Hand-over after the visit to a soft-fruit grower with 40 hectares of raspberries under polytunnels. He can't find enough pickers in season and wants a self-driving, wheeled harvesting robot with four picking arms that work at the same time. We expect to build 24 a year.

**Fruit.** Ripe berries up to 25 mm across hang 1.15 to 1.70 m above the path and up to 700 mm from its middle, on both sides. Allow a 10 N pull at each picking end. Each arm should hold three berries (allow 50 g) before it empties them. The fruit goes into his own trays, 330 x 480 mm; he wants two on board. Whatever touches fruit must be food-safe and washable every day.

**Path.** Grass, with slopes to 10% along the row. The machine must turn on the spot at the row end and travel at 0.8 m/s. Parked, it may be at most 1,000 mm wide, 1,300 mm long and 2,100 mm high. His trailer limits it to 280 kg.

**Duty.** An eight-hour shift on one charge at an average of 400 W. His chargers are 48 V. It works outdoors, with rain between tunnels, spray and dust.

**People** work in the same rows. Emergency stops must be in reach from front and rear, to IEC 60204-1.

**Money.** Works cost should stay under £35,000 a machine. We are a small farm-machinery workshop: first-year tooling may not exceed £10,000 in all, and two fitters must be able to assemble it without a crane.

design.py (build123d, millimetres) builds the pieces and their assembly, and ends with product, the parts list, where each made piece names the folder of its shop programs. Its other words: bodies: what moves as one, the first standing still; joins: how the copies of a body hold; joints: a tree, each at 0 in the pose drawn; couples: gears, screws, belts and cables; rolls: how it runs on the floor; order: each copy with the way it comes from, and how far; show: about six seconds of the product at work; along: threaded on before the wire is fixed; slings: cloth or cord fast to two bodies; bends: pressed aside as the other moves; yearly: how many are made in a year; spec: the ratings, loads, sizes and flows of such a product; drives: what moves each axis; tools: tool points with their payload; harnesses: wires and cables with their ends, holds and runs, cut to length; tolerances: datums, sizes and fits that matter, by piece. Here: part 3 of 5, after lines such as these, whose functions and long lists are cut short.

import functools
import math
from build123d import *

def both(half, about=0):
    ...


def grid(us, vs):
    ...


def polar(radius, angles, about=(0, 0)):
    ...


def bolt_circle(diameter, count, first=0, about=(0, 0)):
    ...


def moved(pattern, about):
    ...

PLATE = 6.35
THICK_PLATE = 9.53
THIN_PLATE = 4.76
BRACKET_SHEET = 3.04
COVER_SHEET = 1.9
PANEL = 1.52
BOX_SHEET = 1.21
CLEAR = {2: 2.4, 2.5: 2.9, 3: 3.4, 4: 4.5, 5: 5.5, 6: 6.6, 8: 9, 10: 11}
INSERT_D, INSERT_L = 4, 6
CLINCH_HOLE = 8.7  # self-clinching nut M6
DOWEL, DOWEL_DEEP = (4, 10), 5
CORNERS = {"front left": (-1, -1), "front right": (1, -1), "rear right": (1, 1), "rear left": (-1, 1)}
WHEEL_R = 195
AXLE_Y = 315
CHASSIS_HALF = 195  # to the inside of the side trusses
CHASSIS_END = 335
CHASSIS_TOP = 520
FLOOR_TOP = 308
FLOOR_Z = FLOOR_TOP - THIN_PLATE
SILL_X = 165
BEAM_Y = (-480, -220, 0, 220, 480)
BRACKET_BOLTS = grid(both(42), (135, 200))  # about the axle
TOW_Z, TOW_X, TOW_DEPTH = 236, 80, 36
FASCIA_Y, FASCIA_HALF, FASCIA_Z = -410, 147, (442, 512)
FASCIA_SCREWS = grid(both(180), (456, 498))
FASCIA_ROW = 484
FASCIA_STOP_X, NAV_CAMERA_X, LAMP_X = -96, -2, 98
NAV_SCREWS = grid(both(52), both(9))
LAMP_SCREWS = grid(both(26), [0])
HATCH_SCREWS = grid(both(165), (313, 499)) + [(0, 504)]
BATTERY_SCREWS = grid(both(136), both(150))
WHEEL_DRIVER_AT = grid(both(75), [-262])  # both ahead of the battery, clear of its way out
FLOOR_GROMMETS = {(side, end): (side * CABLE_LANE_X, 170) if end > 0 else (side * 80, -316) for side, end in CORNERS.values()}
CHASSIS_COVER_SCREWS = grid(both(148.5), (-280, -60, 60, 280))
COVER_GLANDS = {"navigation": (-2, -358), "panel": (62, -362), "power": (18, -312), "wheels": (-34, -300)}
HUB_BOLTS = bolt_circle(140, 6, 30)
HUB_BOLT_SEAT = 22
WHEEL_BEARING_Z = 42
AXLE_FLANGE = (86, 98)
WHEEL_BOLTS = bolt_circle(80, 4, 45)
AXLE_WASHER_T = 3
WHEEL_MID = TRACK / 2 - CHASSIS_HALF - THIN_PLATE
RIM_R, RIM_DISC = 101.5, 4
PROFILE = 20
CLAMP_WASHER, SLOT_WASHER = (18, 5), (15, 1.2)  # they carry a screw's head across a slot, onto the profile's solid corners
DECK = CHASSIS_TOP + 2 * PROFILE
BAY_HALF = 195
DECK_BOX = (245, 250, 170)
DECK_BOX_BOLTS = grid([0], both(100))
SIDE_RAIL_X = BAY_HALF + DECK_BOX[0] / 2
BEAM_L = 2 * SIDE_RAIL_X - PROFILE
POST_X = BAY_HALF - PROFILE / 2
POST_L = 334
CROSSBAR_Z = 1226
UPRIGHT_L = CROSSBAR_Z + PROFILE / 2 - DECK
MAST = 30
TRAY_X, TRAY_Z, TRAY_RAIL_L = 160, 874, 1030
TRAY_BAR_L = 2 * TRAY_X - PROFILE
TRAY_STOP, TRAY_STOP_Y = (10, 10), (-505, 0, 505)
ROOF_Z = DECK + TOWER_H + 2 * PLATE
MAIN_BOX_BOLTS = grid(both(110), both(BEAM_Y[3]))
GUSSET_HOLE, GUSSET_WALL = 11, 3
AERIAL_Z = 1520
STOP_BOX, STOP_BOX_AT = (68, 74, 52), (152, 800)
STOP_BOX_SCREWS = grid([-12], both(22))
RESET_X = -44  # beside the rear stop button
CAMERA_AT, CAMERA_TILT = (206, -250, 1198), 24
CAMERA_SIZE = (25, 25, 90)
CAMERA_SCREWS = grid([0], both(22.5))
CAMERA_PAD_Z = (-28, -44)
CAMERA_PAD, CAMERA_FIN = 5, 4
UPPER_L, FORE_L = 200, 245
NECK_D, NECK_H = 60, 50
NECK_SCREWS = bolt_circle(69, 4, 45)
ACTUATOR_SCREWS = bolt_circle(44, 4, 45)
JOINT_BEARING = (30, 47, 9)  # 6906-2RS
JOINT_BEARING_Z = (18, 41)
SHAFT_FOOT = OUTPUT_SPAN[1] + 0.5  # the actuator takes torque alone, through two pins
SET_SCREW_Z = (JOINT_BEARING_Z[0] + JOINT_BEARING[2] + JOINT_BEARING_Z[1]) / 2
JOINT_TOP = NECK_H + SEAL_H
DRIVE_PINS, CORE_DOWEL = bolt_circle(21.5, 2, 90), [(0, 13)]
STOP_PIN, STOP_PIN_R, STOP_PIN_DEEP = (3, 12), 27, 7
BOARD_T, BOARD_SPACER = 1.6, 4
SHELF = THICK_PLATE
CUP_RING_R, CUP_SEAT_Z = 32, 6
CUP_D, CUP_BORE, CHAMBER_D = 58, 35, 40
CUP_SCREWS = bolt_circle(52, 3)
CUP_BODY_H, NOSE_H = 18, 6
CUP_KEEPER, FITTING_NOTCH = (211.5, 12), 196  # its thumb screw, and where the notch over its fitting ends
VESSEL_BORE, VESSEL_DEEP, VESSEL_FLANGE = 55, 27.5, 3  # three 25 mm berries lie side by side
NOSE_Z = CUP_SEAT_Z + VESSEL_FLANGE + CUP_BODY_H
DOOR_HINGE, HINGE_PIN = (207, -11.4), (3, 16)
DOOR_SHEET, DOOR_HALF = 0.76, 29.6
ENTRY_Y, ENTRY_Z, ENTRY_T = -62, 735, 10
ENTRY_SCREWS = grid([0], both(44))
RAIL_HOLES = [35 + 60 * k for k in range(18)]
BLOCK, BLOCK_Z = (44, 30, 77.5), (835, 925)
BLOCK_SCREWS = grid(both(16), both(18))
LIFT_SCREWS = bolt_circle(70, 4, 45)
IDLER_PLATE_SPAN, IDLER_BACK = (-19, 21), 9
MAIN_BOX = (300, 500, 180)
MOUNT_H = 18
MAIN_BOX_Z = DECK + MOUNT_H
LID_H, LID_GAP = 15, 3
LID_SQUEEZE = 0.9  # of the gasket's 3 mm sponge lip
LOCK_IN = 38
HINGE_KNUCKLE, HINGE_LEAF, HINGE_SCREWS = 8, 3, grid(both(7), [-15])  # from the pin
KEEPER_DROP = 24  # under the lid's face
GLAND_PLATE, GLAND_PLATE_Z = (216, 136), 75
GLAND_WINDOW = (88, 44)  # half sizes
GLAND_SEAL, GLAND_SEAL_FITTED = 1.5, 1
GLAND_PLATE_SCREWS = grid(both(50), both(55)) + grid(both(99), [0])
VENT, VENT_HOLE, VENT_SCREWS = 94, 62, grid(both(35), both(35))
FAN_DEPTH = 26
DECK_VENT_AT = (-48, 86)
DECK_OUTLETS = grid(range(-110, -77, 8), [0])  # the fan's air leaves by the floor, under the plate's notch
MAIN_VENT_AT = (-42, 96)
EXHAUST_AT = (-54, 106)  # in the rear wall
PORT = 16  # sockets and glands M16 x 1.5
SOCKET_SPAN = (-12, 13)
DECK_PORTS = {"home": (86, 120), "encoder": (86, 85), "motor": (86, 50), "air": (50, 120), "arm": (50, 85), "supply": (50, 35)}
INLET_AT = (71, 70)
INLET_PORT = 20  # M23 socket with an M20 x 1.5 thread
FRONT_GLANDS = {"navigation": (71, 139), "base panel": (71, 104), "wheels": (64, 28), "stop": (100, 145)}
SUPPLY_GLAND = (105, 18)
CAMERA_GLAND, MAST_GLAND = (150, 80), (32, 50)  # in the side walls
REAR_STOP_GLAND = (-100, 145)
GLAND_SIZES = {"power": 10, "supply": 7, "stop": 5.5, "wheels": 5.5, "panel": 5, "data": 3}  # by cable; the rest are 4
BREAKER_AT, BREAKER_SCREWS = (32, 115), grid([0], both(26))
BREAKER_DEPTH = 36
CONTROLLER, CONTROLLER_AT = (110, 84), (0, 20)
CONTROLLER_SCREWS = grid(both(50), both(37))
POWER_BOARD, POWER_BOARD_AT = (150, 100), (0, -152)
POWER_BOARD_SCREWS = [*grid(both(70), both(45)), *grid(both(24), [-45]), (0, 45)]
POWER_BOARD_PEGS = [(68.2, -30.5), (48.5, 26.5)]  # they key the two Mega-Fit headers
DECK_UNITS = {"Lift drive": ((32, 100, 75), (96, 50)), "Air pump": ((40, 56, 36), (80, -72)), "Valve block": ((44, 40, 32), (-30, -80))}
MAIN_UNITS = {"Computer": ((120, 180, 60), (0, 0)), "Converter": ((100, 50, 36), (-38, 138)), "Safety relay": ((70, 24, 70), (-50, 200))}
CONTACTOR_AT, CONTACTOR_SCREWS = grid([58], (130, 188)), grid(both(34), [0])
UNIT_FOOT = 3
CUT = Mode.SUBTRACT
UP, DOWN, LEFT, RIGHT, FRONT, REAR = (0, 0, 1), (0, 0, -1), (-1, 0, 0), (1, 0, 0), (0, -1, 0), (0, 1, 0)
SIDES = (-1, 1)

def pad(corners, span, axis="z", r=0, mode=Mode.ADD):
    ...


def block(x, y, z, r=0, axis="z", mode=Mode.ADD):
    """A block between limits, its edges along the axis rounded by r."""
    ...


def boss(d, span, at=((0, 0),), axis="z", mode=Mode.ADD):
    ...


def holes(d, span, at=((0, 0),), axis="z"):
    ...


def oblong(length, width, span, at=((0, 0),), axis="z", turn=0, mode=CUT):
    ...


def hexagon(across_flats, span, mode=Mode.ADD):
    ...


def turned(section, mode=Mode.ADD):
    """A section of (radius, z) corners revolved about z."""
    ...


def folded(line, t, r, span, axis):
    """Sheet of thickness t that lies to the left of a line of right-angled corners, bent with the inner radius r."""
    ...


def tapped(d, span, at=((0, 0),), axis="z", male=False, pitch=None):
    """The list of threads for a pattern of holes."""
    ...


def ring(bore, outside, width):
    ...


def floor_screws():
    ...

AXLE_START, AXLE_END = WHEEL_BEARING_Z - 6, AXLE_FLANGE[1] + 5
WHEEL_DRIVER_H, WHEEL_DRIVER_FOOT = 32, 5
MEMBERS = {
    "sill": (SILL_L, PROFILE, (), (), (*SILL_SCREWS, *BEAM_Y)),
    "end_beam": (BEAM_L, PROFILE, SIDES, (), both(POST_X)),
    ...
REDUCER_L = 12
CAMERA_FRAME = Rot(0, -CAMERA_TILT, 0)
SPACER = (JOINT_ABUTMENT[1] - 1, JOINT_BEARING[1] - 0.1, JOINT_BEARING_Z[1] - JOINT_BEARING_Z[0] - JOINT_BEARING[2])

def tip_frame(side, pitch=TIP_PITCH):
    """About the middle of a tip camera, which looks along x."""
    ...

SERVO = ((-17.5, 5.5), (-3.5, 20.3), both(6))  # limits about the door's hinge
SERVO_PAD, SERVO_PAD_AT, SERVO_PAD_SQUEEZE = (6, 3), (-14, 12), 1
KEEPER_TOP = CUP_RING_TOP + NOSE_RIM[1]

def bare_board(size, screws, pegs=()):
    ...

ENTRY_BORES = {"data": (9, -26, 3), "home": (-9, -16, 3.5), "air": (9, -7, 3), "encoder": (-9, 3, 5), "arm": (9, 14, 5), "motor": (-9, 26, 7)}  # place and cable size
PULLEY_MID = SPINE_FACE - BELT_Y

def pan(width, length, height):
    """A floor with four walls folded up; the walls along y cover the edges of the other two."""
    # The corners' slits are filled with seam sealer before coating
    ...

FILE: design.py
def rim_of(size):
    return size[2] - LID_H - LID_GAP


HINGE_Y, HINGE_Z = both(DECK_BOX[1] / 2 - 45), rim_of(DECK_BOX) + LID_GAP / 2


def vent_opening(at, wall, axis):
    pad(bolt_circle(VENT_HOLE * math.sqrt(2), 4, 45, at), wall, axis, 3, CUT)
    holes(CLEAR[4], wall, moved(VENT_SCREWS, at), axis)


def make_deck_box():
    w, l, _ = DECK_BOX
    inner, outer, front = (-w / 2, BOX_SHEET - w / 2), (w / 2 - BOX_SHEET, w / 2), (-l / 2, BOX_SHEET - l / 2)
    with BuildPart() as box:
        pan(w, l, rim_of(DECK_BOX))
        holes(CLEAR[6], (0, BOX_SHEET), DECK_BOX_BOLTS)
        oblong(24, 4, (0, BOX_SHEET), DECK_OUTLETS, turn=90)
        holes(PORT + 0.3, inner, DECK_PORTS.values(), "x")
        vent_opening(DECK_VENT_AT, inner, "x")
        block(both(GLAND_WINDOW[0]), front, both(GLAND_WINDOW[1], GLAND_PLATE_Z), 12, "y", CUT)
        holes(3.2, front, moved(GLAND_PLATE_SCREWS, (0, GLAND_PLATE_Z)), "y")
        holes(3.2, outer, [p for y in HINGE_Y for p in moved(HINGE_SCREWS, (y, HINGE_Z))], "x")
    return box.part


def make_main_box():
    w, l, _ = MAIN_BOX
    with BuildPart() as box:
        pan(w, l, rim_of(MAIN_BOX))
        holes(CLEAR[6], (0, BOX_SHEET), MAIN_BOX_BOLTS)
        for end, (x, z) in zip(SIDES, (MAIN_VENT_AT, EXHAUST_AT)):
            vent_opening((-end * x, z), (end * l / 2, end * (l / 2 - BOX_SHEET)), "y")
        with Locations(*[facing(*gland) for gland in main_glands().values()]):
            Hole((PORT + 0.3) / 2, BOX_SHEET)
        front = (-l / 2, BOX_SHEET - l / 2)
        holes(INLET_PORT + 0.3, front, [INLET_AT], "y")
        block(both(11, BREAKER_AT[0]), front, both(20, BREAKER_AT[1]), 1, "y", CUT)
        holes(CLEAR[4], front, moved(BREAKER_SCREWS, BREAKER_AT), "y")
    return box.part


def main_glands():
    """Each gland's place on the main box, and the way it faces."""
    w, l = MAIN_BOX[0] / 2, MAIN_BOX[1] / 2
    glands = {name: ((x, -l, z), FRONT) for name, (x, z) in FRONT_GLANDS.items()}
    glands["rear stop"] = (REAR_STOP_GLAND[0], l, REAR_STOP_GLAND[1]), REAR
    u, v, _ = ENTRY_BORES["data"]
    for name, (side, end) in CORNERS.items():
        glands[f"{name} supply"] = (side * SUPPLY_GLAND[0], end * l, SUPPLY_GLAND[1]), (0, end, 0)
        glands[f"{name} data"] = (side * w, -end * ENTRY_Y - side * u, ENTRY_Z + v - MAIN_BOX_Z), (side, 0, 0)
        for use, (y, z) in (("camera", CAMERA_GLAND), ("mast", MAST_GLAND)):
            glands[f"{name} {use}"] = (side * w, end * y, z), (side, 0, 0)
    return glands


def lid(size, locks):
    """Made face down."""
    with BuildPart() as door:
        pan(size[0], size[1], LID_H)
        holes(16.4, (0, BOX_SHEET), [(x, -y) for x, y in locks])
    return door.part


DECK_LOCKS = {(LOCK_IN - DECK_BOX[0] / 2, 0): 0}
MAIN_LOCKS = {(LOCK_IN - MAIN_BOX[0] / 2, 0): 0, (MAIN_BOX[0] / 2 - LOCK_IN, 0): 180, (0, LOCK_IN - MAIN_BOX[1] / 2): 90, (0, MAIN_BOX[1] / 2 - LOCK_IN): 270}


def make_deck_lid():
    return lid(DECK_BOX, DECK_LOCKS)


def make_main_lid():
    return lid(MAIN_BOX, MAIN_LOCKS)


def gasket(size):
    """A steel-cored edge seal on the walls' rim, drawn free: the lid presses its sponge lip."""
    w, l, top = size[0] / 2, size[1] / 2, LID_H + LID_GAP - BOX_SHEET + LID_SQUEEZE
    with BuildPart() as seal:
        block(both(w - 0.4), both(l - 0.4), (0, LID_GAP - 0.5))
        block(both(w - BOX_SHEET), both(l - BOX_SHEET), (-4, 0))
        block(both(w - 3), both(l - 3), (0, top))
        block(both(w - 7), both(l - 7), (-4, top), mode=CUT)
    return seal.part


def make_deck_gasket():
    return gasket(DECK_BOX)


def make_main_gasket():
    return gasket(MAIN_BOX)


def make_lid_hinge():
    """The eye of a lift-off hinge, about its pin, which lies outside the seam; x points away from the wall."""
    r = HINGE_KNUCKLE / 2
    with BuildPart() as eye:
        pad([(0, 0), (12, 0), (12, 13), (-12, 13), (-12, r + 0.5), (0, r + 0.5)], (-r, HINGE_LEAF - r), "x")
        boss(HINGE_KNUCKLE - 0.4, (0, 12), axis="y")
        holes(4.1, (0, 12), axis="y")
    return eye.part


def make_hinge_pintle():
    r = HINGE_KNUCKLE / 2
    with BuildPart() as pintle:
        pad([(-0.2, 0), (-12, 0), (-12, -21), (12, -21), (12, -r - 0.5), (-0.2, -r - 0.5)], (-r, HINGE_LEAF - r), "x")
        boss(HINGE_KNUCKLE - 0.4, (-12, -0.2), axis="y")
        boss(4, (-0.2, 10), axis="y")
        holes(CLEAR[4], (-r, 0), HINGE_SCREWS, "x")
    return pintle.part


def make_lock_keeper():
    """About the lock's axis, with the wall toward -x."""
    wall = BOX_SHEET - LOCK_IN
    with BuildPart() as keeper:
        folded([(9.5, 0), (wall, 0), (wall, -20)], BRACKET_SHEET, 3, both(12), "y")
        holes(CLINCH_HOLE, (-BRACKET_SHEET, 0))
    return keeper.part


def make_lid_lock():
    with BuildPart() as lock:
        block(both(14), both(18), (0, 3), 4)
        boss(16, (-12, 0))
        boss(13, (-KEEPER_DROP, -12))  # seats on the keeper, which sets the gasket's squeeze
        boss(6, (-KEEPER_DROP - 8, -KEEPER_DROP))
        holes(14, (1, 3))
        block(both(5), both(1.5), (1, 3))
    return lock.part


def make_gland_plate():
    with BuildPart() as plate:
        block(both(GLAND_PLATE[0] / 2), both(GLAND_PLATE[1] / 2), (0, COVER_SHEET), 22)
        holes(CLEAR[4] + 0.3, (0, COVER_SHEET), GLAND_PLATE_SCREWS)
    return plate.part


def make_gland_plate_gasket():
    w, h = GLAND_WINDOW
    with BuildPart() as seal:
        block(both(w + 18), both(h + 20), (0, GLAND_SEAL), 22)
        block(both(w), both(h), (0, GLAND_SEAL), 12, mode=CUT)
        holes(CLEAR[4], (0, GLAND_SEAL), GLAND_PLATE_SCREWS)
    return seal.part


def make_filter_fan():
    with BuildPart() as fan:
        block(both(VENT / 2), both(VENT / 2), (0, 8), 5)
        block(both(VENT_HOLE / 2 - 0.3), both(VENT_HOLE / 2 - 0.3), (-FAN_DEPTH, 0), 4)
        for k in range(9):
            pad([(8 * k - 35, 8), (8 * k - 30, 8), (8 * k - 28, 3), (8 * k - 31, 3)], both(31), "x", mode=CUT)
        holes(4, (0, 7), VENT_SCREWS)
    return fan.part


def make_main_breaker():
    with BuildPart() as breaker:
        block(both(17), both(32), (0, 12), 3)
        block(both(9), both(21), (9, 12), 2, mode=CUT)
        block(both(6), (-2, 12), (9, 14), 1)
        block(both(10.5), both(19.5), (-BREAKER_DEPTH, 0), 1)
        holes(4, (0, 7), BREAKER_SCREWS)
    return breaker.part


def round_socket(thread, shell):
    with BuildPart() as socket:
        boss(thread, (SOCKET_SPAN[0], 0))
        hexagon(thread + 4, (0, 4))
        boss(shell, (4, SOCKET_SPAN[1]))
    return socket.part


def make_panel_socket():
    return round_socket(PORT, 12)


def make_arm_socket():
    return round_socket(PORT, 17)


def make_inlet_socket():
    return round_socket(INLET_PORT, 23)


PLUGS = {12: (18, 52), 17: (21, 58), 23: (28, 68)}  # diameter and end, by the shell's thread


def round_plug(shell):
    """On its socket's origin."""
    r, end = PLUGS[shell][0] / 2, PLUGS[shell][1]
    with BuildPart() as plug:
        turned([(shell / 2, 4.5), (r, 4.5), (r, 17), (r - 1.5, 18), (r - 1.5, 20), (r - 0.5, 21), (r - 0.5, end - 14), (r / 2 + 1, end - 8), (r / 2 + 0.5, end), (0, end),
                (0, SOCKET_SPAN[1]), (shell / 2, SOCKET_SPAN[1])])
    return plug.part


def make_cable_plug():
    return round_plug(12)


def make_arm_plug():
    return round_plug(17)


def make_supply_plug():
    return round_plug(23)


def make_air_bulkhead():
    with BuildPart() as union:
        boss(PORT, (SOCKET_SPAN[0], 0))
        hexagon(19, (0, 5))
        boss(11, (5, SOCKET_SPAN[1]))
        holes(2, SOCKET_SPAN)
    return union.part


def make_cable_gland(size):
    with BuildPart() as gland:
        turned([(0, -8), (PORT / 2, -8), (PORT / 2, 0), (10, 0), (10, 16, 4), (0, 16)])
        hexagon(21, (0, 4))
        holes(size + 0.2, (-8, 16))
    return gland.part


def thin_nut(thread):
    with BuildPart() as nut:
        hexagon(thread + 3, (0, 3))
        holes(thread, (0, 3))
    return nut.part


def make_lock_nut():
    return thin_nut(PORT)


def make_inlet_nut():
    return thin_nut(INLET_PORT)


def unit_screws(units):
    return [(x, y + side * (size[1] / 2 + 5)) for size, (x, y) in units.values() for side in SIDES]

def mounting_plate(size, locks, bolts, units, board):
    with BuildPart() as plate:
        block(both(size[0] / 2 - 9), both(size[1] / 2 - 9), (0, PLATE), 8)
        for at, turn in locks.items():  # notches that pass the locks' keepers
            oblong(100, 30, (0, PLATE), polar(-28, [turn], at), turn=turn)
        holes(5, (0, PLATE), bolts)
        holes(4, (0, PLATE), unit_screws(units))
        holes(3, (0, PLATE), board)
    return plate.part


def make_deck_plate():
    return mounting_plate(DECK_BOX, DECK_LOCKS, DECK_BOX_BOLTS, DECK_UNITS, moved(CONTROLLER_SCREWS, CONTROLLER_AT))


CONTACTOR_BOLTS = [p for at in CONTACTOR_AT for p in moved(CONTACTOR_SCREWS, at)]


def make_main_plate():
    return mounting_plate(MAIN_BOX, MAIN_LOCKS, MAIN_BOX_BOLTS + CONTACTOR_BOLTS, MAIN_UNITS, moved(POWER_BOARD_SCREWS, POWER_BOARD_AT))


def footed_case(size):
    w, l, h = size
    block(both(w / 2), both(l / 2 + 10), (0, UNIT_FOOT), 2)
    block(both(w / 2), both(l / 2), (UNIT_FOOT, h), 2)
    holes(CLEAR[4], (0, UNIT_FOOT), grid([0], both(l / 2 + 5)))


def make_lift_drive():
    w, _, h = size = DECK_UNITS["Lift drive"][0]
    with BuildPart() as drive:
        footed_case(size)
        with Locations(*[(w / 2, y, h / 2 + 4) for y in range(-40, 41, 10)]):
            Box(14, 5, h, mode=CUT)
    return drive.part


def make_air_pump():
    w, l, h = DECK_UNITS["Air pump"][0]
    with BuildPart() as pump:
        footed_case((w, l, 8))
        block(both(w / 2), (-l / 2, -4), (8, h), 4)
        boss(27, (-4, l / 2), [(0, 20)], "y")
    return pump.part


def make_valve_block():
    w, l, h = DECK_UNITS["Valve block"][0]
    with BuildPart() as valves:
        footed_case((w, l, 18))
        for x in both(11):
            block(both(8, x), both(16), (18, h), 2)
    return valves.part


def make_computer():
    *_, h = size = MAIN_UNITS["Computer"][0]
    with BuildPart() as computer:
        footed_case(size)
        with Locations(*[(x, 0, h) for x in range(-80, 81, 10)]):
            Box(5, 60, 24, mode=CUT)
    return computer.part


def make_converter():
    with BuildPart() as converter:
        footed_case(MAIN_UNITS["Converter"][0])
    return converter.part


def make_safety_relay():
    with BuildPart() as relay:
        footed_case(MAIN_UNITS["Safety relay"][0])
    return relay.part


def make_arm_controller():
    return bare_board(CONTROLLER, CONTROLLER_SCREWS)


def make_power_board():
    return bare_board(POWER_BOARD, POWER_BOARD_SCREWS, POWER_BOARD_PEGS)


def make_box_mount():
    return ring(5.3, 20, MOUNT_H)


# ---- The list of pieces
ALUMINIUM, EXTRUDED, SHEET_ALUMINIUM, STEEL, BOX_STEEL = "aluminium 6061-T6", "aluminium 6063-T6", "aluminium 5052-H32", "mild steel S235", "steel DC01"
GREEN, GREY, WHITE, AMBER, BLACK = "#2cc264 plastic", "#a4aab6 plastic", "#f1eee6 plastic", "#b96f34 plastic", "#2b2c31 plastic"
BLACK_PAINT, WHITE_PAINT, PANEL_PAINT, ROOF_PAINT = "#1d1e22 paint", "#dcdee2 paint", "#a3aec3 paint", "#2f8a4c paint"
STANDARDS = {"Cap screw": "ISO4762", "Button screw": "ISO7380", "Countersunk screw": "ISO10642", "Hex bolt": "ISO4017", "Set screw": "ISO4026", "Tapping screw": "TAPPING"}
PIECES = {}


def made(name, material, finish, folder=None, **more):
    PIECES[name] = {"folder": folder or name.lower().replace(" ", "_"), "material": material, "finish": finish, **more}


def bought(name, sold_as, material=None, finish=None, grams=None, **more):
    PIECES[name] = {key: value for key, value in dict(bought=sold_as, material=material, finish=finish, grams=grams, **more).items() if value}


bought("Insert", f"INSERT M3x{INSERT_L}")
bought("Clinch nut", "CLINCH M6")
bought("Bracket nut", "ISO7040 M10", "stainless steel 304", "stainless steel")

made("End truss", STEEL, BLACK_PAINT)
made("Rear truss", STEEL, BLACK_PAINT)
made("Battery hatch", STEEL, BLACK_PAINT)
made("Side truss", STEEL, BLACK_PAINT)
made("Chassis floor", STEEL, BLACK_PAINT)
made("Tow shelf", STEEL, BLACK_PAINT)
made("Left outrigger", STEEL, BLACK_PAINT)
made("Right outrigger", STEEL, BLACK_PAINT)
made("Chassis cover", SHEET_ALUMINIUM, "#8e939b paint")
made("Drive bracket", "structural steel S355", BLACK_PAINT)
made("Hub housing", ALUMINIUM, "aluminium")
made("Wheel axle", "steel C45", "zinc steel")
made("Base panel", SHEET_ALUMINIUM, WHITE_PAINT)
WHEEL_DRIVE = "brushless pancake wheel motor 48 V 400 W with planetary gearbox 60:1, encoder and 2 N m brake"
bought("Wheel motor", WHEEL_DRIVE, "aluminium", "aluminium", 5000, threads=tapped(8, (0, -18), HUB_BOLTS))
bought("Wheel motor cover", WHEEL_DRIVE, "aluminium", BLACK_PAINT, 250)
bought("Wheel motor shaft", WHEEL_DRIVE, "steel", "steel", 250, threads=tapped(8, (AXLE_END - 1, AXLE_END - 22)))
bought("Axle washer", "washer 8.4 x 36 x 3", "stainless steel 304", "stainless steel", 23)
bought("Wheel bearing outer", "double-row ball bearing 3208-2RS 40x80x30.2", "steel", "steel", 400)
bought("Wheel bearing inner", "double-row ball bearing 3208-2RS 40x80x30.2", "steel", "steel", 190)
bought("Axle circlip", "circlip DIN 471 40x1.75", "spring steel", "blackened steel", 6, flexible=True)
WHEEL = "wheel with pneumatic tyre 4.00-8, tractor tread, on a steel rim 4 x 80"
bought("Rim", WHEEL, "steel", "#8d949b paint", 1400)
bought("Tyre", WHEEL, "rubber NR", "#3f3e3c rubber", 2400)
bought("Tow eye", "eye bolt DIN 580 M8", "steel", "zinc steel", 60, threads=tapped(8, (0, -13), male=True))
bought("Battery", "lithium battery pack 48 V 84 Ah with BMS protection, thermistor, isolator with precharge, charging socket, and three sealed outlets with 20 A fuses", "aluminium", "#596070 paint", 27600)
bought("Wheel controller", "dual brushless motor controller 48 V 2 x 20 A, CAN, two-channel safe torque off, IP65", "aluminium", BLACK_PAINT, 450)
bought("Contactor", "two-pole DC contactor 60 V 50 A with mirror contact and screw terminals, 24 V coil with suppressor", "PA6-GF30", BLACK, 350)
bought("Navigation camera", "stereo navigation camera with moulded lead, USB 5 V 2 W, IP65", "aluminium", "#62666e paint", 110, threads=tapped(3, (0, -8), NAV_SCREWS))
bought("Work lamp", "LED work lamp 24 V 4 W, IP67", "aluminium", BLACK_PAINT, 25)
bought("Work lamp lens", "LED work lamp 24 V 4 W, IP67", "PC", "#e8ebee plastic", 3)
bought("Stop button", "emergency stop button 22 mm, 2 NC, 24 V 3 A, potted, with M8 socket, IP67", "PA6", "#d42a2a plastic", 45, threads=tapped(22, (0, -14), male=True, pitch=1))
bought("Reset button", "push button 22 mm, 1 NO, 24 V 3 A, IP65", "PA6", "#2a62c9 plastic", 30, threads=tapped(22, (0, -14), male=True, pitch=1))
bought("Stop button nut", "ring nut M22x1", "PA6", BLACK, 3, threads=tapped(22, (0, 5), pitch=1))
bought("Grommet", "grommet 16 x 8 for 4.8 mm plate", "rubber EPDM", "black rubber", 2)

for member_name in MEMBERS:
    made(member_name.replace("_", " ").capitalize(), EXTRUDED, "aluminium")
made("Stop plate", SHEET_ALUMINIUM, WHITE_PAINT)
made("Camera bracket", "ASA", BLACK)
made("Camera hood", "ASA", "#c3c7d0 plastic")
bought("Slot nut", "T-slot nut M5, slot 6", "stainless steel 304", "stainless steel", 2, threads=tapped(5, (-0.6, -5.3)))
bought("Clamp washer", "spacer washer 5.3 x 18 x 5", ALUMINIUM, "aluminium", 3)
bought("Slot washer", "washer 5.3 x 15 x 1.2", "stainless steel 304", "stainless steel", 1.5)
bought("Thread reducer", "threaded reducing insert, M8 outside and M5 inside, 12 long", "stainless steel 303", "stainless steel", 2,
       threads=tapped(8, (0, REDUCER_L), male=True) + tapped(5, (0, REDUCER_L)))
bought("Tray stop", "spacer 5.3 x 10 x 10", "aluminium", "aluminium", 1.5)
bought("Corner bracket", "die-cast corner bracket 20 x 20", "aluminium", "aluminium", 8)
bought("Rail spacer", "spacer 5.3 x 16 x 5", "aluminium", "aluminium", 2)
bought("Tray sensor", "photoelectric sensor 24 V, PNP, IP67", "PBT-GF30", BLACK, 15)
bought("Stop box", "push-button enclosure, one 22 mm hole, IP65", "PC", "#dedfdc plastic", 90, threads=tapped(4, (0, 7), STOP_BOX_SCREWS) + tapped(22, (STOP_BOX[2], STOP_BOX[2] - 6), pitch=1))
bought("Reset box", "push-button enclosure, two 22 mm holes, IP65", "PC", "#dedfdc plastic", 130,
       threads=tapped(4, (0, 7), STOP_BOX_SCREWS) + tapped(22, (STOP_BOX[2], STOP_BOX[2] - 6), grid((0, RESET_X), [0]), pitch=1))
bought("Stop disc", "yellow legend disc 50 mm", "PC", "#f2cf12 plastic", 3)
bought("Depth camera", "depth camera 90 x 25 x 25, USB 5 V 2 W", "aluminium", "aluminium", 75, threads=tapped(3, (-12.5, -6.5), CAMERA_SCREWS, "x"))
bought("Boom camera", "tray camera, USB 5 V 1 W, IP65", "ASA", BLACK, 70)
bought("Sensor mount", "ball-joint camera mount", "aluminium", BLACK_PAINT, 60)
bought("Aerial", "rod aerial 2.4 GHz with bracket", "ASA", WHITE, 120, threads=tapped(5, (0, -12), axis="x"))

made("Joint neck", ALUMINIUM, "aluminium")
made("Joint shaft", "stainless steel 303", "stainless steel")
made("Bearing spacer", ALUMINIUM, "aluminium")
made("Inner spacer", ALUMINIUM, "aluminium")
made("Shoulder shelf", ALUMINIUM, "aluminium")
made("Upper core", "aluminium 7075-T6", "aluminium")
made("Forearm core", ALUMINIUM, "aluminium")
made("Upper tray", "ASA", GREY)
made("Upper lid", "ASA", GREEN)
made("Forearm tray", "ASA", GREY)
made("Forearm lid", "ASA", GREEN)
made("White forearm lid", "ASA", WHITE, "forearm_lid")
made("Forearm bulkhead", "foam", "black rubber")
made("Pod cup", "ASA", GREY)
made("Vented pod cup", "ASA", AMBER)
made("Pod collar", "ASA", GREY)
made("Pod cap", "ASA", GREEN)
made("Head shell", "ASA", BLACK)
made("Head cover", "ASA", BLACK)
made("Cup nose", "acetal (POM)", BLACK)
made("Cup body", "acetal (POM)", BLACK)
made("Berry vessel", "acetal (POM)", BLACK)
made("Membrane", "silicone", "#4a4b50 rubber")
made("Door", "stainless steel 304", "stainless steel")
made("Head board", "FR4", "green")
SHOULDER_DRIVE = "hollow-shaft brushless actuator 78 mm, 48 V 60 W, two-stage planetary gearbox 9:1, with spring brake, CAN driver and 14-bit absolute encoder"
ELBOW_DRIVE = "flat hollow-bore actuator with an offset brushless motor 48 V 30 W, spur gearbox 45:1, with spring brake, CAN driver and 14-bit absolute encoder"
DOOR_DRIVE = "sealed micro servo 5 V 0.2 N m with potentiometer"
bought("Shoulder actuator", SHOULDER_DRIVE, "aluminium", BLACK_PAINT, 600, threads=tapped(4, (-SHELF, -SHELF - 9), NECK_SCREWS))
bought("Elbow actuator", ELBOW_DRIVE, "aluminium", BLACK_PAINT, 260, threads=tapped(3, (0, 7), ACTUATOR_SCREWS))
bought("Shoulder output", SHOULDER_DRIVE, "steel", "steel", 33)
bought("Elbow output", ELBOW_DRIVE, "steel", "steel", 33)
bought("Joint bearing outer", "ball bearing 6906-2RS 30x47x9", "steel", "steel", 30)
bought("Joint bearing inner", "ball bearing 6906-2RS 30x47x9", "steel", "steel", 20)
bought("Joint circlip", "circlip DIN 471 30x1.5", "spring steel", "blackened steel", 3.3, flexible=True)
bought("Dowel", "hardened dowel pin ISO 8734 4 x 10", "stainless steel 420", "stainless steel", 1)
bought("Joint seal", "V-ring seal VA-40", "rubber NBR", "black rubber", 3)
bought("Stop pin", "hardened dowel pin ISO 8734 3 x 12", "stainless steel 420", "stainless steel", 0.7)
bought("Hinge pin", "ISO2338 3x16", "stainless steel 304", "stainless steel")
bought("Door servo", DOOR_DRIVE, "PA6-GF30", BLACK, 13)
bought("Door servo output", DOOR_DRIVE, "stainless steel 303", "stainless steel", 1, threads=tapped(3, (DOOR_HALF + 0.7, DOOR_HALF - 6.8), axis="y"))
bought("Servo pad", "self-adhesive pad 6 x 3, sponge EPDM", "rubber EPDM", "black rubber", 0.1)
bought("Tip camera", "sealed miniature USB camera 12 x 12 with a 120 degree lens, 5 V 0.6 W", "aluminium", BLACK_PAINT, 6)
bought("Cup fitting", "push-in fitting M5 for 2 mm hose", "stainless steel 303", "stainless steel", 3, threads=tapped(5, (0, -5), male=True))
bought("Thumb screw", "flat knurled thumb screw DIN 653 M3x6", "stainless steel 303", "blackened steel", 2.5, threads=tapped(3, (0, -6), male=True))
bought("Board spacer", "spacer 3.2 x 6 x 4", "PA6", WHITE, 0.1)

for extrusion in ("Corner post", "Middle post", "Spine"):
    made(extrusion, EXTRUDED, "aluminium")
for plate_name in ("Tower foot", "Tower cap", "Carriage plate", "Motor plate", "Idler plate", "Belt clamp"):
    made(plate_name, ALUMINIUM, "aluminium")
for panel_name in ("Front panel", "Drilled front panel", "Side panel", "Entry panel"):
    made(panel_name, SHEET_ALUMINIUM, PANEL_PAINT)
made("Roof", ALUMINIUM, ROOF_PAINT)
made("Lift bracket", ALUMINIUM, "black anodised aluminium")
made("Chain carrier", "ASA", BLACK)
made("Chain anchor", "ASA", BLACK)
LIFT_DRIVE = "servo motor 48 V 200 W, 60 mm flange, with encoder, 1.3 N m brake and planetary gearbox 5:1"
LIFT_GUIDE = "linear guide HGR20 profile rail, size 20, with two HGH20CA blocks"
bought("Lift motor", LIFT_DRIVE, "aluminium", BLACK_PAINT, 1900, threads=tapped(5, (0, -12), LIFT_SCREWS))
bought("Lift motor shaft", LIFT_DRIVE, "steel", "steel", 60, threads=tapped(5, (PULLEY_MID + 8.8, PULLEY_MID - 3.7)))
bought("Lift rail", LIFT_GUIDE, "steel", "steel", 2400)
bought("Rail block", LIFT_GUIDE, "steel", "steel", 300, threads=tapped(5, (-BLOCK[1], 7 - BLOCK[1]), BLOCK_SCREWS, "y"))
bought("Rail nut bar", "T-slot nut bar, slot 8, M5 at 60 mm", ALUMINIUM, "aluminium", 270, threads=tapped(5, (1, 10.5), grid([0], RAIL_HOLES), "y"))
bought("Spine nut", "T-slot nut M5, slot 8", "stainless steel 304", "stainless steel", 14, threads=tapped(5, (-1, -10.5)))
bought("Buffer nut", "T-slot nut M8, slot 8", "stainless steel 304", "stainless steel", 12, threads=tapped(8, (-1, -10.5)))
bought("Lift pulley", "timing pulley HTD 5M, 24 teeth, 15 wide, bore 14 with keyway", "aluminium", "aluminium", 45)
bought("Pulley washer", "washer 5.3 x 20 x 1.5", "stainless steel 304", "stainless steel", 3)
bought("Idler wheel", "idler pulley HTD 5M, 24 teeth, on ball bearings with M10 stud", "aluminium", "aluminium", 50)
bought("Idler stud", "idler pulley HTD 5M, 24 teeth, on ball bearings with M10 stud", "steel", "zinc steel", 40, threads=tapped(10, (PLATE, 1 - IDLER_BACK), male=True))
bought("Lift belt", "timing belt HTD 5M, 15 wide, 2580 long, steel cords", "TPU", "black rubber", 160)
bought("Belt clamp plate", "toothed clamp plate HTD 5M, 15 wide", "aluminium", "aluminium", 28)
bought("Lift buffer", "buffer 30 x 36, polyurethane on a 14 mm steel sleeve", "steel", "black rubber", 50)
bought("Home switch", "inductive home switch M8x1, 2 mm on all metals, 24 V PNP", "stainless steel 303", "stainless steel", 15, threads=tapped(8, (PLATE, -12), male=True, pitch=1))
bought("Cable entry", "split cable entry frame with six clamping inserts, IP65", "PA6", BLACK, 45, threads=tapped(4, (0, 8), ENTRY_SCREWS))
bought("Loom bush", "nylon cable bushing 16 x 14", "PA6", BLACK, 1)
bought("Energy chain", "energy chain 26 x 18, R50", "PA6", BLACK, 190, flexible=True)  # hinged links
bought("Brush seal", "self-adhesive nylon brush seal for a 55 mm slot", "PA6", "#191b24 plastic", 120, flexible=True)  # two strips of bristles

for box_name in ("Deck box", "Deck lid", "Main box", "Main lid", "Lock keeper"):
    made(box_name, BOX_STEEL, WHITE_PAINT)
made("Gland plate", SHEET_ALUMINIUM, WHITE_PAINT)
made("Deck plate", ALUMINIUM, "aluminium")
made("Main plate", ALUMINIUM, "aluminium")
made("Arm controller", "FR4", "green")
made("Power board", "FR4", "green")
PORT_THREAD = tapped(PORT, (0, -8), male=True, pitch=1.5)
bought("Deck gasket", "edge seal frame 245 x 250, sponge EPDM", "rubber EPDM", "black rubber", 45)
bought("Main gasket", "edge seal frame 300 x 500, sponge EPDM", "rubber EPDM", "black rubber", 75)
bought("Gland plate gasket", "gland plate gasket 212 x 128 x 1.5, EPDM foam", "foam", "black rubber", 3)
bought("Lid hinge", "weld-on eye leaf for a lift-off enclosure hinge", "steel", WHITE_PAINT, 9)
bought("Hinge pintle", "screw-on pin leaf for a lift-off enclosure hinge", "steel", WHITE_PAINT, 15)
bought("Lid lock", "compression lock with captive M6 screw", "stainless steel 304", "#cfd1d6 paint", 25, threads=tapped(6, (-KEEPER_DROP, -KEEPER_DROP - 8), male=True))
bought("Filter fan", "intake filter fan 24 V 2 W, 25 m3/h, with louvred grille, IP54", "ASA", "#d3d5db plastic", 110, threads=tapped(4, (0, 7), VENT_SCREWS))
bought("Exhaust fan", "exhaust filter fan 24 V 2 W, 25 m3/h, blowing out through its louvred grille, IP54", "ASA", "#d3d5db plastic", 110, threads=tapped(4, (0, 7), VENT_SCREWS))
bought("Main breaker", "circuit breaker switch 80 V DC 20 A with splash cover", "PA6 V0", BLACK, 70, threads=tapped(4, (0, 7), BREAKER_SCREWS))
bought("Panel socket", "M12 panel socket, M16x1.5 rear thread, IP67", "stainless steel 303", "stainless steel", 20, threads=PORT_THREAD + tapped(12, (13, 4.5), male=True, pitch=1))
# Sockets and plugs of one shell size differ in pins and coding, as each harness says
bought("Cable plug", "M12 cable plug, IP67", "PA6", BLACK, 22, threads=tapped(12, (4.5, 13), pitch=1))
bought("Arm socket", "M17 panel socket, 8 poles 60 V, M16x1.5 rear thread, IP67", "stainless steel 303", "stainless steel", 28, threads=PORT_THREAD + tapped(17, (13, 4.5), male=True, pitch=1))
bought("Arm plug", "M17 cable plug, 8 poles 60 V, IP67", "PA6", BLACK, 35, threads=tapped(17, (4.5, 13), pitch=1))
bought("Inlet socket", "M23 power panel socket, M20x1.5 rear thread, IP67", "stainless steel 303", "stainless steel", 50,
       threads=tapped(INLET_PORT, (0, -8), male=True, pitch=1.5) + tapped(23, (13, 4.5), male=True, pitch=1))
bought("Inlet nut", "lock nut M20x1.5", "stainless steel 304", "stainless steel", 4, threads=tapped(INLET_PORT, (0, 3), pitch=1.5))
bought("Supply plug", "M23 power plug 250 V 28 A, IP67", "PA6", "#e8803c plastic", 70, threads=tapped(23, (4.5, 13), pitch=1))
bought("Air bulkhead", "push-in bulkhead union for 3 mm hose", "PBT-GF30", BLACK, 9, threads=PORT_THREAD)
for gland_size in sorted({4, *GLAND_SIZES.values()}):
    bought(f"Cable gland {gland_size}", f"split cable gland M16x1.5 for {gland_size} mm cable", "PA6", BLACK, 7, threads=PORT_THREAD)
bought("Lock nut", "lock nut M16x1.5", "stainless steel 304", "stainless steel", 3, threads=tapped(PORT, (0, 3), pitch=1.5))
bought("Box mount", "spacer 5.3 x 20 x 18", "aluminium", BLACK_PAINT, 15)
bought("Lift drive", "servo drive 48 V 10 A with brake output and braking resistor, CAN", "aluminium", BLACK_PAINT, 300)
bought("Air pump", "brushless diaphragm air pump 24 V 6 W, 4 l/min, 80 kPa, with inlet filter", "PPS-GF40", BLACK, 130)
bought("Valve block", "manifold with fill and vent solenoid valves 24 V 1 W and pressure sensor 100 kPa", "aluminium", "aluminium", 90)
bought("Computer", "vision computer 24 V 90 W, 10 USB ports, 5 CAN channels, inertial unit, Wi-Fi", "aluminium", BLACK_PAINT, 1600)
bought("Converter", "DC-DC converter 48 V to 24 V 240 W", "aluminium", "aluminium", 320)
bought("Safety relay", "two-channel safety relay 24 V with monitored reset, feedback loop and two outputs delayed 0.5 s", "PA6 V0", "#f2cf12 plastic", 160)

# ---- The pins of each plug in their order: net, colour, amps
def rail(net, amps, colour="red"):
    return [(net, colour, amps), ("GND", "black", amps)]


def can_pair(channel=""):
    return [(f"CAN{channel}_H", "white", 0.05), (f"CAN{channel}_L", "blue", 0.05)]  # CANopen colours


def stop_loops(enter, leave):
    return [(f"STOP_{loop}{k}", colour, 0.03) for loop, colour in (("A", "brown"), ("B", "grey")) for k in (enter, leave)]


def safe_outputs(amps):
    return [("SAFE_A", "violet", amps), ("SAFE_B", "pink", amps)]


def usb(port, amps):
    return [("VBUS", "red", amps), (f"{port}_D-", "white", 0.01), (f"{port}_D+", "green", 0.01), ("GND", "black", amps)]


def arm_supply(channel=""):
    return [(f"ARM{channel}_48V", "red", 3.3), ("GND", "black", 3.9), ("ARM_24V", "orange", 0.6), *can_pair(channel)]


def phases(amps):
    return [("U", "brown", amps), ("V", "black", amps), ("W", "grey", amps), ("BRAKE+", "red", 0.3), ("BRAKE-", "blue", 0.3)]


ENCODER = [*rail("ENC_5V", 0.1), ("ENC_D+", "white", 0.02), ("ENC_D-", "blue", 0.02)]
SERVO_PINS = [("SERVO_5V", "orange", 0.3), ("SERVO_0V", "grey", 0.3), ("DOOR", "violet", 0.01)]
JOINT_PINS = [*rail("JOINT_48V", 1.3), *can_pair()]
RESET, HALT = ("RESET", "orange", 0.01), ("HALT", "yellow", 0.01)
MIRROR = [(f"MIRROR_{k}", "white", 0.01) for k in (1, 2, 3)]
PINS = {
    "supply": arm_supply(),
    "arm": JOINT_PINS + SERVO_PINS,
    "drive": [*rail("SOFT_48V", 2), *can_pair()],
    "motor": phases(5.3),
    "encoder": ENCODER,
    "home": [*rail("HOME_24V", 0.02), ("HOME", "white", 0.01)],
    "fan": rail("+24V", 0.1),
    "pump": [("+24V", "red", 0.25), ("PUMP", "blue", 0.25)],
    "valves": [("+24V", "red", 0.1), ("FILL", "blue", 0.05), ("VENT", "violet", 0.05), *rail("+5V", 0.01, "orange"), ("PRESSURE", "white", 0.01)],
    "inlet": [pin for pin in rail("+48V", 17) for _ in range(2)],  # four ways, wired at 1 and 3: the live plug can't enter the contactors' two-way header
    "contactor": [("DRIVE_48V", "brown", 13.2), ("+48V", "red", 13.2)],
    "coils": [pin for pole, coil, mirror in zip(("FUSED_24V", "ARM_24V"), safe_outputs(0.15), MIRROR[::2]) for pin in ((pole, "orange", 2.4), coil, ("GND", "black", 0.15), mirror)],
    "converter": [*rail("DCDC_48V", 3.8), *rail("DCDC_24V", 7, "orange")],
    "computer": [*rail("PC_24V", 3.75), *[pin for channel in range(1, 6) for pin in can_pair(channel)], HALT],
    "relay": [*rail("+24V", 0.45), *safe_outputs(0.17), *stop_loops(1, 4), RESET, *MIRROR[::2], HALT],
    "stop": stop_loops(1, 2),
    "base panel": [*stop_loops(2, 3), *rail("+24V", 0.2)],
    "rear stop": [*stop_loops(3, 4), ("+24V", "red", 0.01), RESET],
    "wheels": [*safe_outputs(0.02), ("GND", "black", 0.04), *can_pair(5)],
}


# ---- Assembly. Each unit notes where its copies lie, on which body, and the way they go in.
# Screws into metal get medium thread lock; where they pass through ASA, which it would crack, a nylon patch.
PLACES, BODIES = {}, {"frame": []}
ORDER, JOINS, JOINTS, COUPLES, DRIVES, TOOLS, BENDS, SLINGS = [], [], [], [], [], [], [], []


def facing(point, out, across=None):
    """A place whose z points out of the work."""
    return Plane(point, x_dir=across, z_dir=out).location


def spread(at, axis, level):
    """A pattern of holes as points at one level."""
    return [{"x": (level, u, v), "y": (u, level, v), "z": (u, v, level)}[axis] for u, v in at]


class Unit:
    """A sub-assembly that is built on the bench, in a frame of its own."""

    def __init__(self, name, frame=Location(), body="frame", steps=None):
        self.name, self.frame, self.body, self.steps = name, frame, body, [] if steps is None else steps

    def at(self, place=Location(), body=None):
        """The same unit, seen from another origin or on another body."""
        return Unit(self.name, self.frame * place, body or self.body, self.steps)

    def aside(self, name, place=Location(), body=None):
        return Unit(f"{self.name} {name}", self.frame * place, body or self.body)

    def point(self, *p):
        return [round(v, 3) for v in (self.frame * Pos(*p)).position]

    def way(self, v):
        return [round(c, 5) for c in (self.frame * Pos(*v)).position - self.frame.position]

    def copy(self, piece, place=Location(), body=None):
        PLACES.setdefault(piece, []).append(self.frame * place)
        name = f"{piece}-{len(PLACES[piece])}"
        BODIES.setdefault(body or self.body, []).append(name)
        return name

    def step(self, names, way=UP, travel=40, path=None, in_place=None, **more):
        how = {"in_place": in_place} if in_place else {"path": [self.way(move) for move in path]} if path else {"from": self.way(way), "travel": travel}
        self.steps.append({"put": list(names), **(how | more if self.steps else {})})
        return names

    def put(self, piece, place=Location(), way=UP, travel=40, **how):
        return self.step([self.copy(piece, place)], way, travel, **how)[0]

    def several(self, piece, places, way=UP, travel=40, **how):
        return self.step([self.copy(piece, place) for place in places], way, travel, **how)

    def screws(self, piece, points, out, path=None):
        kind, _, size = piece.rpartition(" ")
        bought(piece, f"{STANDARDS[kind]} {size}", "stainless steel 304", "stainless steel")
        return self.step([self.copy(piece, facing(p, out)) for p in points], out, float(size.split("x")[1]) + 1, path)

    def over_slot(self, length, points, out, path=None, light=False, kind="Button screw"):
        """M5 screws whose heads stand over a T-slot, each on its washer."""
        washer, (_, thick) = ("Slot washer", SLOT_WASHER) if light else ("Clamp washer", CLAMP_WASHER)
        self.several(washer, [facing(p, out) for p in points], out, 10, path=path)
        return self.screws(f"{kind} M5x{length}", [Vector(p) + Vector(out) * thick for p in points], out, path)

    def pair(self, fixed, moving, body, place=Location(), way=UP, travel=40):
        """The fixed and the moving part of one bought unit."""
        return self.step([self.copy(fixed, place), self.copy(moving, place, body)], way, travel)

    def fit(self, unit, way=UP, travel=40, **how):
        ORDER.append({"group": unit.name, "steps": unit.steps})
        return self.step([f"@{unit.name}"], way, travel, **how)[0]

    def joint(self, name, on, point, axis, limits=None, kind="hinge", **more):
        JOINTS.append({"name": name, "type": kind, "on": on, "moves": self.body, "at": self.point(*point), "axis": self.way(axis), **({"range": list(limits)} if limits else {}), **more})
        return name


def join(how, host, *copies):
    JOINS.extend([copy, host, how] for copy in copies)


robot = Unit("robot")


def build_wheel_drive(base, name, side, end):
    outward = (side, 0, 0)
    drive = base.aside(f"{name} drive", facing((side * (CHASSIS_HALF + THIN_PLATE), end * AXLE_Y, WHEEL_R), outward, (0, side, 0)))
    wheel = drive.at(body=f"{name} wheel")
    housing = drive.put("Hub housing")
    outer, inner = drive.pair("Wheel bearing outer", "Wheel bearing inner", wheel.body, Pos(0, 0, WHEEL_BEARING_Z), DOWN, 70)
    axle = wheel.put("Wheel axle", travel=50)
    clip = wheel.put("Axle circlip", Pos(0, 0, WHEEL_BEARING_Z), DOWN, 40)
    drive.put("Drive bracket", way=DOWN)
    motor, cover, shaft = drive.step([drive.copy("Wheel motor"), drive.copy("Wheel motor cover"), wheel.copy("Wheel motor shaft")], DOWN, 90)
    drive.screws("Cap screw M8x35", spread(HUB_BOLTS, "z", HUB_BOLT_SEAT), UP)
    wheel.put("Axle washer", Pos(0, 0, AXLE_END))
    wheel.screws("Hex bolt M8x20", [(0, 0, AXLE_END + AXLE_WASHER_T)], UP)
    join("press", housing, outer)  # the housing is warm while the axle's bolt is tightened, so that the ring finds its place
    join("press", axle, inner)
    join("snap", axle, clip)
    base.fit(drive, outward, 90)
    fitted = Unit(base.name, drive.frame, steps=base.steps)
    fitted.screws("Hex bolt M10x30", spread(BRACKET_BOLTS, "z", THICK_PLATE), UP)
    fitted.several("Bracket nut", [facing(p, DOWN) for p in spread(BRACKET_BOLTS, "z", -THIN_PLATE)], path=[(0, 0, -55), (0, 230, 0)])
    _, tyre = fitted.step([wheel.copy("Rim"), wheel.copy("Tyre", Pos(0, 0, WHEEL_MID) * Rot(0, 90 - 90 * side, 0))], UP, 80)
    fitted.at(body=wheel.body).screws("Hex bolt M10x16", spread(WHEEL_BOLTS, "z", AXLE_FLANGE[1] + RIM_DISC), UP)
    joint = wheel.joint(wheel.body, "frame", (0, 0, WHEEL_BEARING_Z + 15), (0, 0, side))
    DRIVES.append({"joint": joint, "by": [motor, shaft], "rated": 68, "peak": 120, "speed": 295, "brake": True})  # a skid turn on turf takes 60 to 90 N m
    WHEELS.append([joint, tyre])
    return cover


HALF_TURNS = (Rot(0, 0, 0), Rot(0, 0, 180))
WHEELS = []

chassis_floor = robot.put("Chassis floor", Pos(0, 0, FLOOR_Z))
end_trusses = [robot.at(turn).put(piece, Pos(0, -CHASSIS_END, 0), FRONT) for turn, piece in zip(HALF_TURNS, ("End truss", "Rear truss"))]
side_trusses = [robot.at(turn).put("Side truss", Pos(CHASSIS_HALF, 0, 0), RIGHT, 60) for turn in HALF_TURNS]
join("weld", chassis_floor, *end_trusses, *side_trusses)  # MIG fillets
for turn, end_truss in zip(HALF_TURNS, end_trusses):
    join("weld", end_truss, *side_trusses, robot.at(turn).put("Tow shelf", Pos(0, -CHASSIS_END, TOW_Z), FRONT))
for turn, side_truss in zip(HALF_TURNS, side_trusses):  # their pads are set to the deck's height in the welding jig
    join("weld", side_truss, *[robot.at(turn).put(f"{hand} outrigger", way=RIGHT) for hand in ("Left", "Right")])
robot.several("Tow eye", [facing((x, y, TOW_Z), DOWN, RIGHT) for x, y in grid(both(TOW_X), both(CHASSIS_END + 20))], DOWN, 15)
grommets = dict(zip(FLOOR_GROMMETS, robot.several("Grommet", [Pos(x, y, FLOOR_Z) for x, y in FLOOR_GROMMETS.values()], travel=10)))
wheel_motors = {corner: build_wheel_drive(robot, name, *corner) for name, corner in CORNERS.items()}
battery = robot.put("Battery", Pos(0, 0, FLOOR_TOP), path=[(0, 0, 3), (0, 600, 0)])
robot.screws("Cap screw M5x8", spread(BATTERY_SCREWS, "z", FLOOR_TOP + 3), UP)
wheel_controllers = [robot.put("Wheel controller", Pos(x, y, FLOOR_TOP), path=[(0, 0, 50), (-x, 0, 0), (0, 0, 180)]) for x, y in WHEEL_DRIVER_AT]
robot.screws("Cap screw M5x10", spread(floor_screws()[len(BATTERY_SCREWS):], "z", FLOOR_TOP + WHEEL_DRIVER_FOOT), UP)
robot.put("Battery hatch", Pos(0, CHASSIS_END, 0), REAR, 60)
robot.screws("Button screw M5x8", spread(HATCH_SCREWS, "y", CHASSIS_END + BRACKET_SHEET), REAR)

fascia = robot.aside("base panel", Pos(0, FASCIA_Y, 0))
fascia.put("Base panel")
base_stop = fascia.put("Stop button", facing((FASCIA_STOP_X, 0, FASCIA_ROW), FRONT), FRONT)
fascia.put("Stop button nut", facing((FASCIA_STOP_X, BRACKET_SHEET, FASCIA_ROW), REAR), REAR)
navigation_camera = fascia.put("Navigation camera", facing((NAV_CAMERA_X, BRACKET_SHEET, FASCIA_ROW), FRONT, RIGHT), REAR)
fascia.screws("Button screw M3x8", [(NAV_CAMERA_X + u, 0, FASCIA_ROW + v) for u, v in NAV_SCREWS], FRONT)
work_lamp, _ = fascia.pair("Work lamp", "Work lamp lens", None, facing((LAMP_X, 0, FASCIA_ROW), FRONT, RIGHT), FRONT)
fascia.screws("Button screw M3x10", [(LAMP_X + u, -7, FASCIA_ROW) for u, _ in LAMP_SCREWS], FRONT)
robot.fit(fascia, FRONT)
base_done = robot.screws("Button screw M5x8", spread(FASCIA_SCREWS, "y", -CHASSIS_END - BRACKET_SHEET), FRONT)[0]


def wall_fitting(wall, piece, at, thick=BOX_SHEET, nut="Lock nut"):
    """A socket or gland through a wall whose outer face is z = 0, with its lock nut; gives its copy and its frame."""
    port = wall.at(Pos(*at, 0))
    fitting = port.put(piece, travel=15)
    port.put(nut, facing((0, 0, -thick), DOWN), DOWN, 14)
    return fitting, port


chassis_cover = robot.aside("chassis cover", Pos(0, 0, CHASSIS_TOP + PANEL))
chassis_cover.put("Chassis cover", Pos(0, 0, -PANEL))
COVER = {use: wall_fitting(chassis_cover, f"Cable gland {GLAND_SIZES.get(use, 4)}", at, PANEL) for use, at in COVER_GLANDS.items()}
robot.fit(chassis_cover)
robot.screws("Button screw M4x6", spread(CHASSIS_COVER_SCREWS, "z", CHASSIS_TOP + PANEL), UP)


def along_x(y, z):
    return facing((0, y, z), RIGHT, REAR)


def along_y(x, z):
    return facing((x, 0, z), FRONT, RIGHT)


def slot_nuts(unit, points, out, way, mouth, piece="Slot nut"):
    """Nuts slid into a slot from the profile's end, which lies at the coordinate mouth along way."""
    for p in sorted(points, key=lambda p: Vector(p).dot(Vector(way))):
        unit.put(piece, facing(p, out, way), way, mouth - Vector(p).dot(Vector(way)) + 12)


deck = robot.aside("deck")
BEAM_Z, BEAM_UNDER = DECK - PROFILE / 2, DECK - PROFILE
GUSSET_X = POST_X - PROFILE / 2
deck.several("Sill", [along_y(x, CHASSIS_TOP + PROFILE / 2) for x in both(SILL_X)])
deck.several("End beam", [along_x(y, BEAM_Z) for y in both(BEAM_Y[-1])])
deck.several("Cross beam", [along_x(y, BEAM_Z) for y in BEAM_Y[1:4]])
uprights, middle_uprights = {}, {}
for side in SIDES:
    outward, inward = (side, 0, 0), (-side, 0, 0)
    slot_nuts(deck, [(side * SILL_X, y, BEAM_UNDER) for y in BEAM_Y], DOWN, outward, BEAM_L / 2)
    slot_nuts(deck, [(side * (GUSSET_X - GUSSET_HOLE), y, DECK) for y in both(BEAM_Y[-1])], UP, outward, BEAM_L / 2)
    deck.over_slot(30, [(side * SILL_X, y, CHASSIS_TOP) for y in BEAM_Y], DOWN)
    deck.put("Side rail", along_y(side * SIDE_RAIL_X, BEAM_Z), outward)
    deck.over_slot(35, [(side * (SIDE_RAIL_X + PROFILE / 2), y, BEAM_Z) for y in BEAM_Y], outward)
    for end in SIDES:
        deck.put("Rack post", Pos(side * POST_X, end * BEAM_Y[4], DECK + POST_L / 2))
        uprights[side, end] = deck.put("Camera upright", Pos(side * POST_X, end * BEAM_Y[3], DECK + UPRIGHT_L / 2))
    mast = deck.aside(f"{'right' if side > 0 else 'left'} mast", Pos(side * POST_X, 0, DECK))
    middle_uprights[side] = mast.put("Middle upright", Pos(0, 0, (ROOF_Z - DECK) / 2))
    mast.put("Thread reducer", way=DOWN, travel=REDUCER_L + 2)
    deck.fit(mast)
    deck.over_slot(35, [(side * POST_X, y, BEAM_UNDER) for y in BEAM_Y], DOWN)
    slot_nuts(deck, [(side * GUSSET_X, y, z) for y, z in grid(both(BEAM_Y[4]), (DECK + GUSSET_HOLE, TRAY_Z))], inward, UP, DECK + POST_L)
    slot_nuts(deck, [(side * GUSSET_X, y, TRAY_Z) for y in both(BEAM_Y[3])], inward, UP, DECK + UPRIGHT_L)
    deck.several("Corner bracket", [facing((side * GUSSET_X, y, DECK), UP, inward) for y in both(BEAM_Y[4])], inward)
    deck.screws("Button screw M5x8", [(side * (GUSSET_X - GUSSET_HOLE), y, DECK + GUSSET_WALL) for y in both(BEAM_Y[4])], UP)
    deck.screws("Button screw M5x8", [(side * (GUSSET_X - GUSSET_WALL), y, DECK + GUSSET_HOLE) for y in both(BEAM_Y[4])], inward)
    rail_y = [y for y in BEAM_Y if y]
    deck.several("Rail spacer", [facing((side * GUSSET_X, y, TRAY_Z), inward) for y in rail_y], inward)
    deck.put("Tray rail", along_y(side * TRAY_X, TRAY_Z), inward)
    deck.over_slot(30, [(side * TRAY_BAR_L / 2, y, TRAY_Z) for y in rail_y], inward, light=True)
    tray_stops = grid([side * TRAY_X], TRAY_STOP_Y)  # each bay takes a tray 340 wide and up to 490 long
    slot_nuts(deck, spread(tray_stops, "z", TRAY_Z + PROFILE / 2), UP, REAR, TRAY_RAIL_L / 2)
    deck.several("Tray stop", [Pos(*p, TRAY_Z + PROFILE / 2) for p in tray_stops])
    deck.screws("Button screw M5x14", spread(tray_stops, "z", TRAY_Z + PROFILE / 2 + TRAY_STOP[1]), UP)
tray_crossbar = deck.put("Tray crossbar", along_x(0, TRAY_Z))
deck.several("Camera crossbar", [along_x(y, CROSSBAR_Z) for y in both(BEAM_Y[3])])
tray_sensors, depth_cameras = {}, {}
for side in SIDES:
    deck.over_slot(65, [(side * (POST_X + MAST / 2), 0, TRAY_Z)], (side, 0, 0), kind="Cap screw")
    deck.over_slot(30, [(side * BAY_HALF, y, CROSSBAR_Z) for y in both(BEAM_Y[3])], (side, 0, 0), light=True)
    tray_sensors[side] = deck.put("Tray sensor", facing((side * TRAY_X, -TRAY_RAIL_L / 2, TRAY_Z), FRONT, (-side, 0, 0)), FRONT)
    deck.screws("Button screw M5x25", [(side * TRAY_X, -TRAY_RAIL_L / 2 - 14, TRAY_Z)], FRONT)
for end, turn in zip(SIDES, HALF_TURNS):
    for side, holder in zip(SIDES, ("Camera hood", "Camera bracket")):
        half, face = deck.at(turn), -BEAM_Y[3] - PROFILE / 2
        pad_holes = [(side * POST_X, CAMERA_AT[2] + z) for z in CAMERA_PAD_Z]
        slot_nuts(half, spread(pad_holes, "y", face), FRONT, UP, DECK + UPRIGHT_L)
        eye = half.aside(f"{holder.lower()} {'rear' if end > 0 else 'front'}", Pos(side * CAMERA_AT[0], *CAMERA_AT[1:]))
        eye.put(holder)
        tilted = eye.at(Rot(0, 0, 90 - 90 * side) * CAMERA_FRAME)
        depth_cameras[-side * end, end] = tilted.put("Depth camera", way=RIGHT), tilted
        tilted.screws("Button screw M3x8", spread(CAMERA_SCREWS, "x", -CAMERA_SIZE[0] / 2 - CAMERA_FIN), LEFT)
        half.fit(eye, FRONT)
        half.screws("Button screw M5x10", spread(pad_holes, "y", face - CAMERA_PAD), FRONT)
aerial = deck.put("Aerial", Pos(POST_X - MAST / 2, 0, AERIAL_Z), LEFT)
deck.over_slot(45, [(POST_X + MAST / 2, 0, AERIAL_Z)], RIGHT)


def with_dowels(unit, piece, faces):
    """A piece with its dowels pressed in; faces: their places, and the way they stand out."""
    pinned = unit.aside(piece.lower())
    host = pinned.put(piece)
    for points, out in faces:
        join("press", host, *pinned.several("Dowel", [facing(Vector(p) - Vector(out) * DOWEL_DEEP, out) for p in points], out, DOWEL_DEEP + 2))
    return pinned, host

def build_joint(unit, name, turning, pin_angles):
    """A neck with its bearings, shaft and seal, built on the bench and lowered over the actuator."""
    joint = unit.aside(name)
    inner = Unit(joint.name, turning.frame, turning.body, joint.steps)
    neck = joint.put("Joint neck")
    pins = joint.several("Stop pin", [Pos(*p, NECK_H - STOP_PIN_DEEP) for p in polar(STOP_PIN_R, pin_angles)], travel=8)
    lower, _ = joint.pair("Joint bearing outer", "Joint bearing inner", turning.body, Pos(0, 0, JOINT_BEARING_Z[0]))
    for owner, spacer in ((joint, "Bearing spacer"), (inner, "Inner spacer")):
        owner.put(spacer, Pos(0, 0, JOINT_BEARING_Z[0] + JOINT_BEARING[2]))
    joint.screws("Set screw M4x6", [(-SPACER[1] / 2 - 6, 0, SET_SCREW_Z)], LEFT)
    upper, _ = joint.pair("Joint bearing outer", "Joint bearing inner", turning.body, Pos(0, 0, JOINT_BEARING_Z[1]))
    join("press", neck, *pins, lower, upper)
    spindle, shaft = with_dowels(inner, "Joint shaft", [(spread(CORE_DOWEL, "z", JOINT_TOP), UP), (spread(DRIVE_PINS, "z", SHAFT_FOOT), DOWN)])
    inner.fit(spindle, travel=50)
    join("snap", shaft, inner.put("Joint circlip", Pos(0, 0, JOINT_BEARING_Z[0]), DOWN))
    join("press", shaft, inner.put("Joint seal", Pos(0, 0, NECK_H)))  # stretched on
    unit.fit(joint)


def with_inserts(unit, piece, at, foot, turn=0, out=DOWN):
    lid = unit.aside(piece.lower())
    join("press", lid.put(piece, Rot(0, 0, turn)), *lid.several("Insert", [facing((*p, foot), out) for p in at], out, 8))  # knurled and heat-set
    return lid


def with_stop_pin(link, piece, z):
    core = link.aside(piece.lower(), Pos(0, 0, z))
    plate = core.put(piece)
    join("press", plate, core.put("Stop pin", Pos(STOP_PIN_R, 0, STOP_PIN_DEEP - STOP_PIN[1]), DOWN, 8))
    return core, plate


def mount_board(unit, piece, screws):
    unit.several("Board spacer", [Pos(*p, 0) for p in screws], travel=10)
    board = unit.put(piece, Pos(0, 0, BOARD_SPACER))
    unit.screws("Cap screw M3x10", spread(screws, "z", BOARD_SPACER + BOARD_T), UP)
    return board


def build_head(fore, name, parts):
    head = fore.aside("head")
    shell = parts["head"] = head.put("Head shell")
    hinge = head.at(Pos(DOOR_HINGE[0], 0, DOOR_HINGE[1]))
    door = hinge.at(body=f"{name} door")
    servo = hinge.pair("Door servo", "Door servo output", door.body)
    join("glue", servo[0], hinge.put("Servo pad", Pos(*SERVO_PAD_AT, SERVO[2][1])))
    door.put("Door", path=[(0, 0.9, 0), (0, 0, -30)])
    door.screws("Button screw M3x6", [(0, DOOR_HALF + DOOR_SHEET, 0)], REAR)
    join("glue", shell, hinge.put("Hinge pin", facing((0, -16.5, 0), FRONT), FRONT, 12))
    parts["cameras"] = dict(zip(SIDES, head.several("Tip camera", [tip_frame(side) for side in SIDES])))
    parts["servo"] = servo[0]
    joint = door.joint(door.body, fore.body, (0, 0, 0), REAR, (0, 90), after={f"{name} elbow": 90 if name in ("front left", "rear right") else -90})
    DRIVES.append({"joint": joint, "by": servo, "rated": 0.1, "peak": 0.2, "speed": 300})
    return head


def build_cup(fore, parts):
    """All that touches fruit but the door, as one cartridge: for washing, undo the thumb screw, pull the hose and lift it out."""
    cup = fore.aside("cup", Pos(FORE_L, 0, CUP_SEAT_Z + VESSEL_FLANGE))
    cup.put("Cup body")
    cup.put("Membrane", in_place="threaded")  # folded, pushed through the body and let spring out
    parts["cup fitting"] = cup.put("Cup fitting", facing((-CUP_D / 2, 0, CUP_BODY_H / 2), LEFT, REAR), LEFT, 8)
    cup.put("Berry vessel", Pos(0, 0, -VESSEL_FLANGE), DOWN)
    nose = cup.put("Cup nose", Pos(0, 0, CUP_BODY_H))
    cup.screws("Countersunk screw M2.5x30", spread(CUP_SCREWS, "z", CUP_BODY_H + NOSE_H), UP)
    fore.fit(cup, travel=55)
    parts["cupped"] = fore.put("Thumb screw", Pos(*CUP_KEEPER, KEEPER_TOP), travel=10)
    TOOLS.append({"on": nose, "at": fore.point(FORE_L, 0, NOSE_Z), "payload_kg": 0.05})
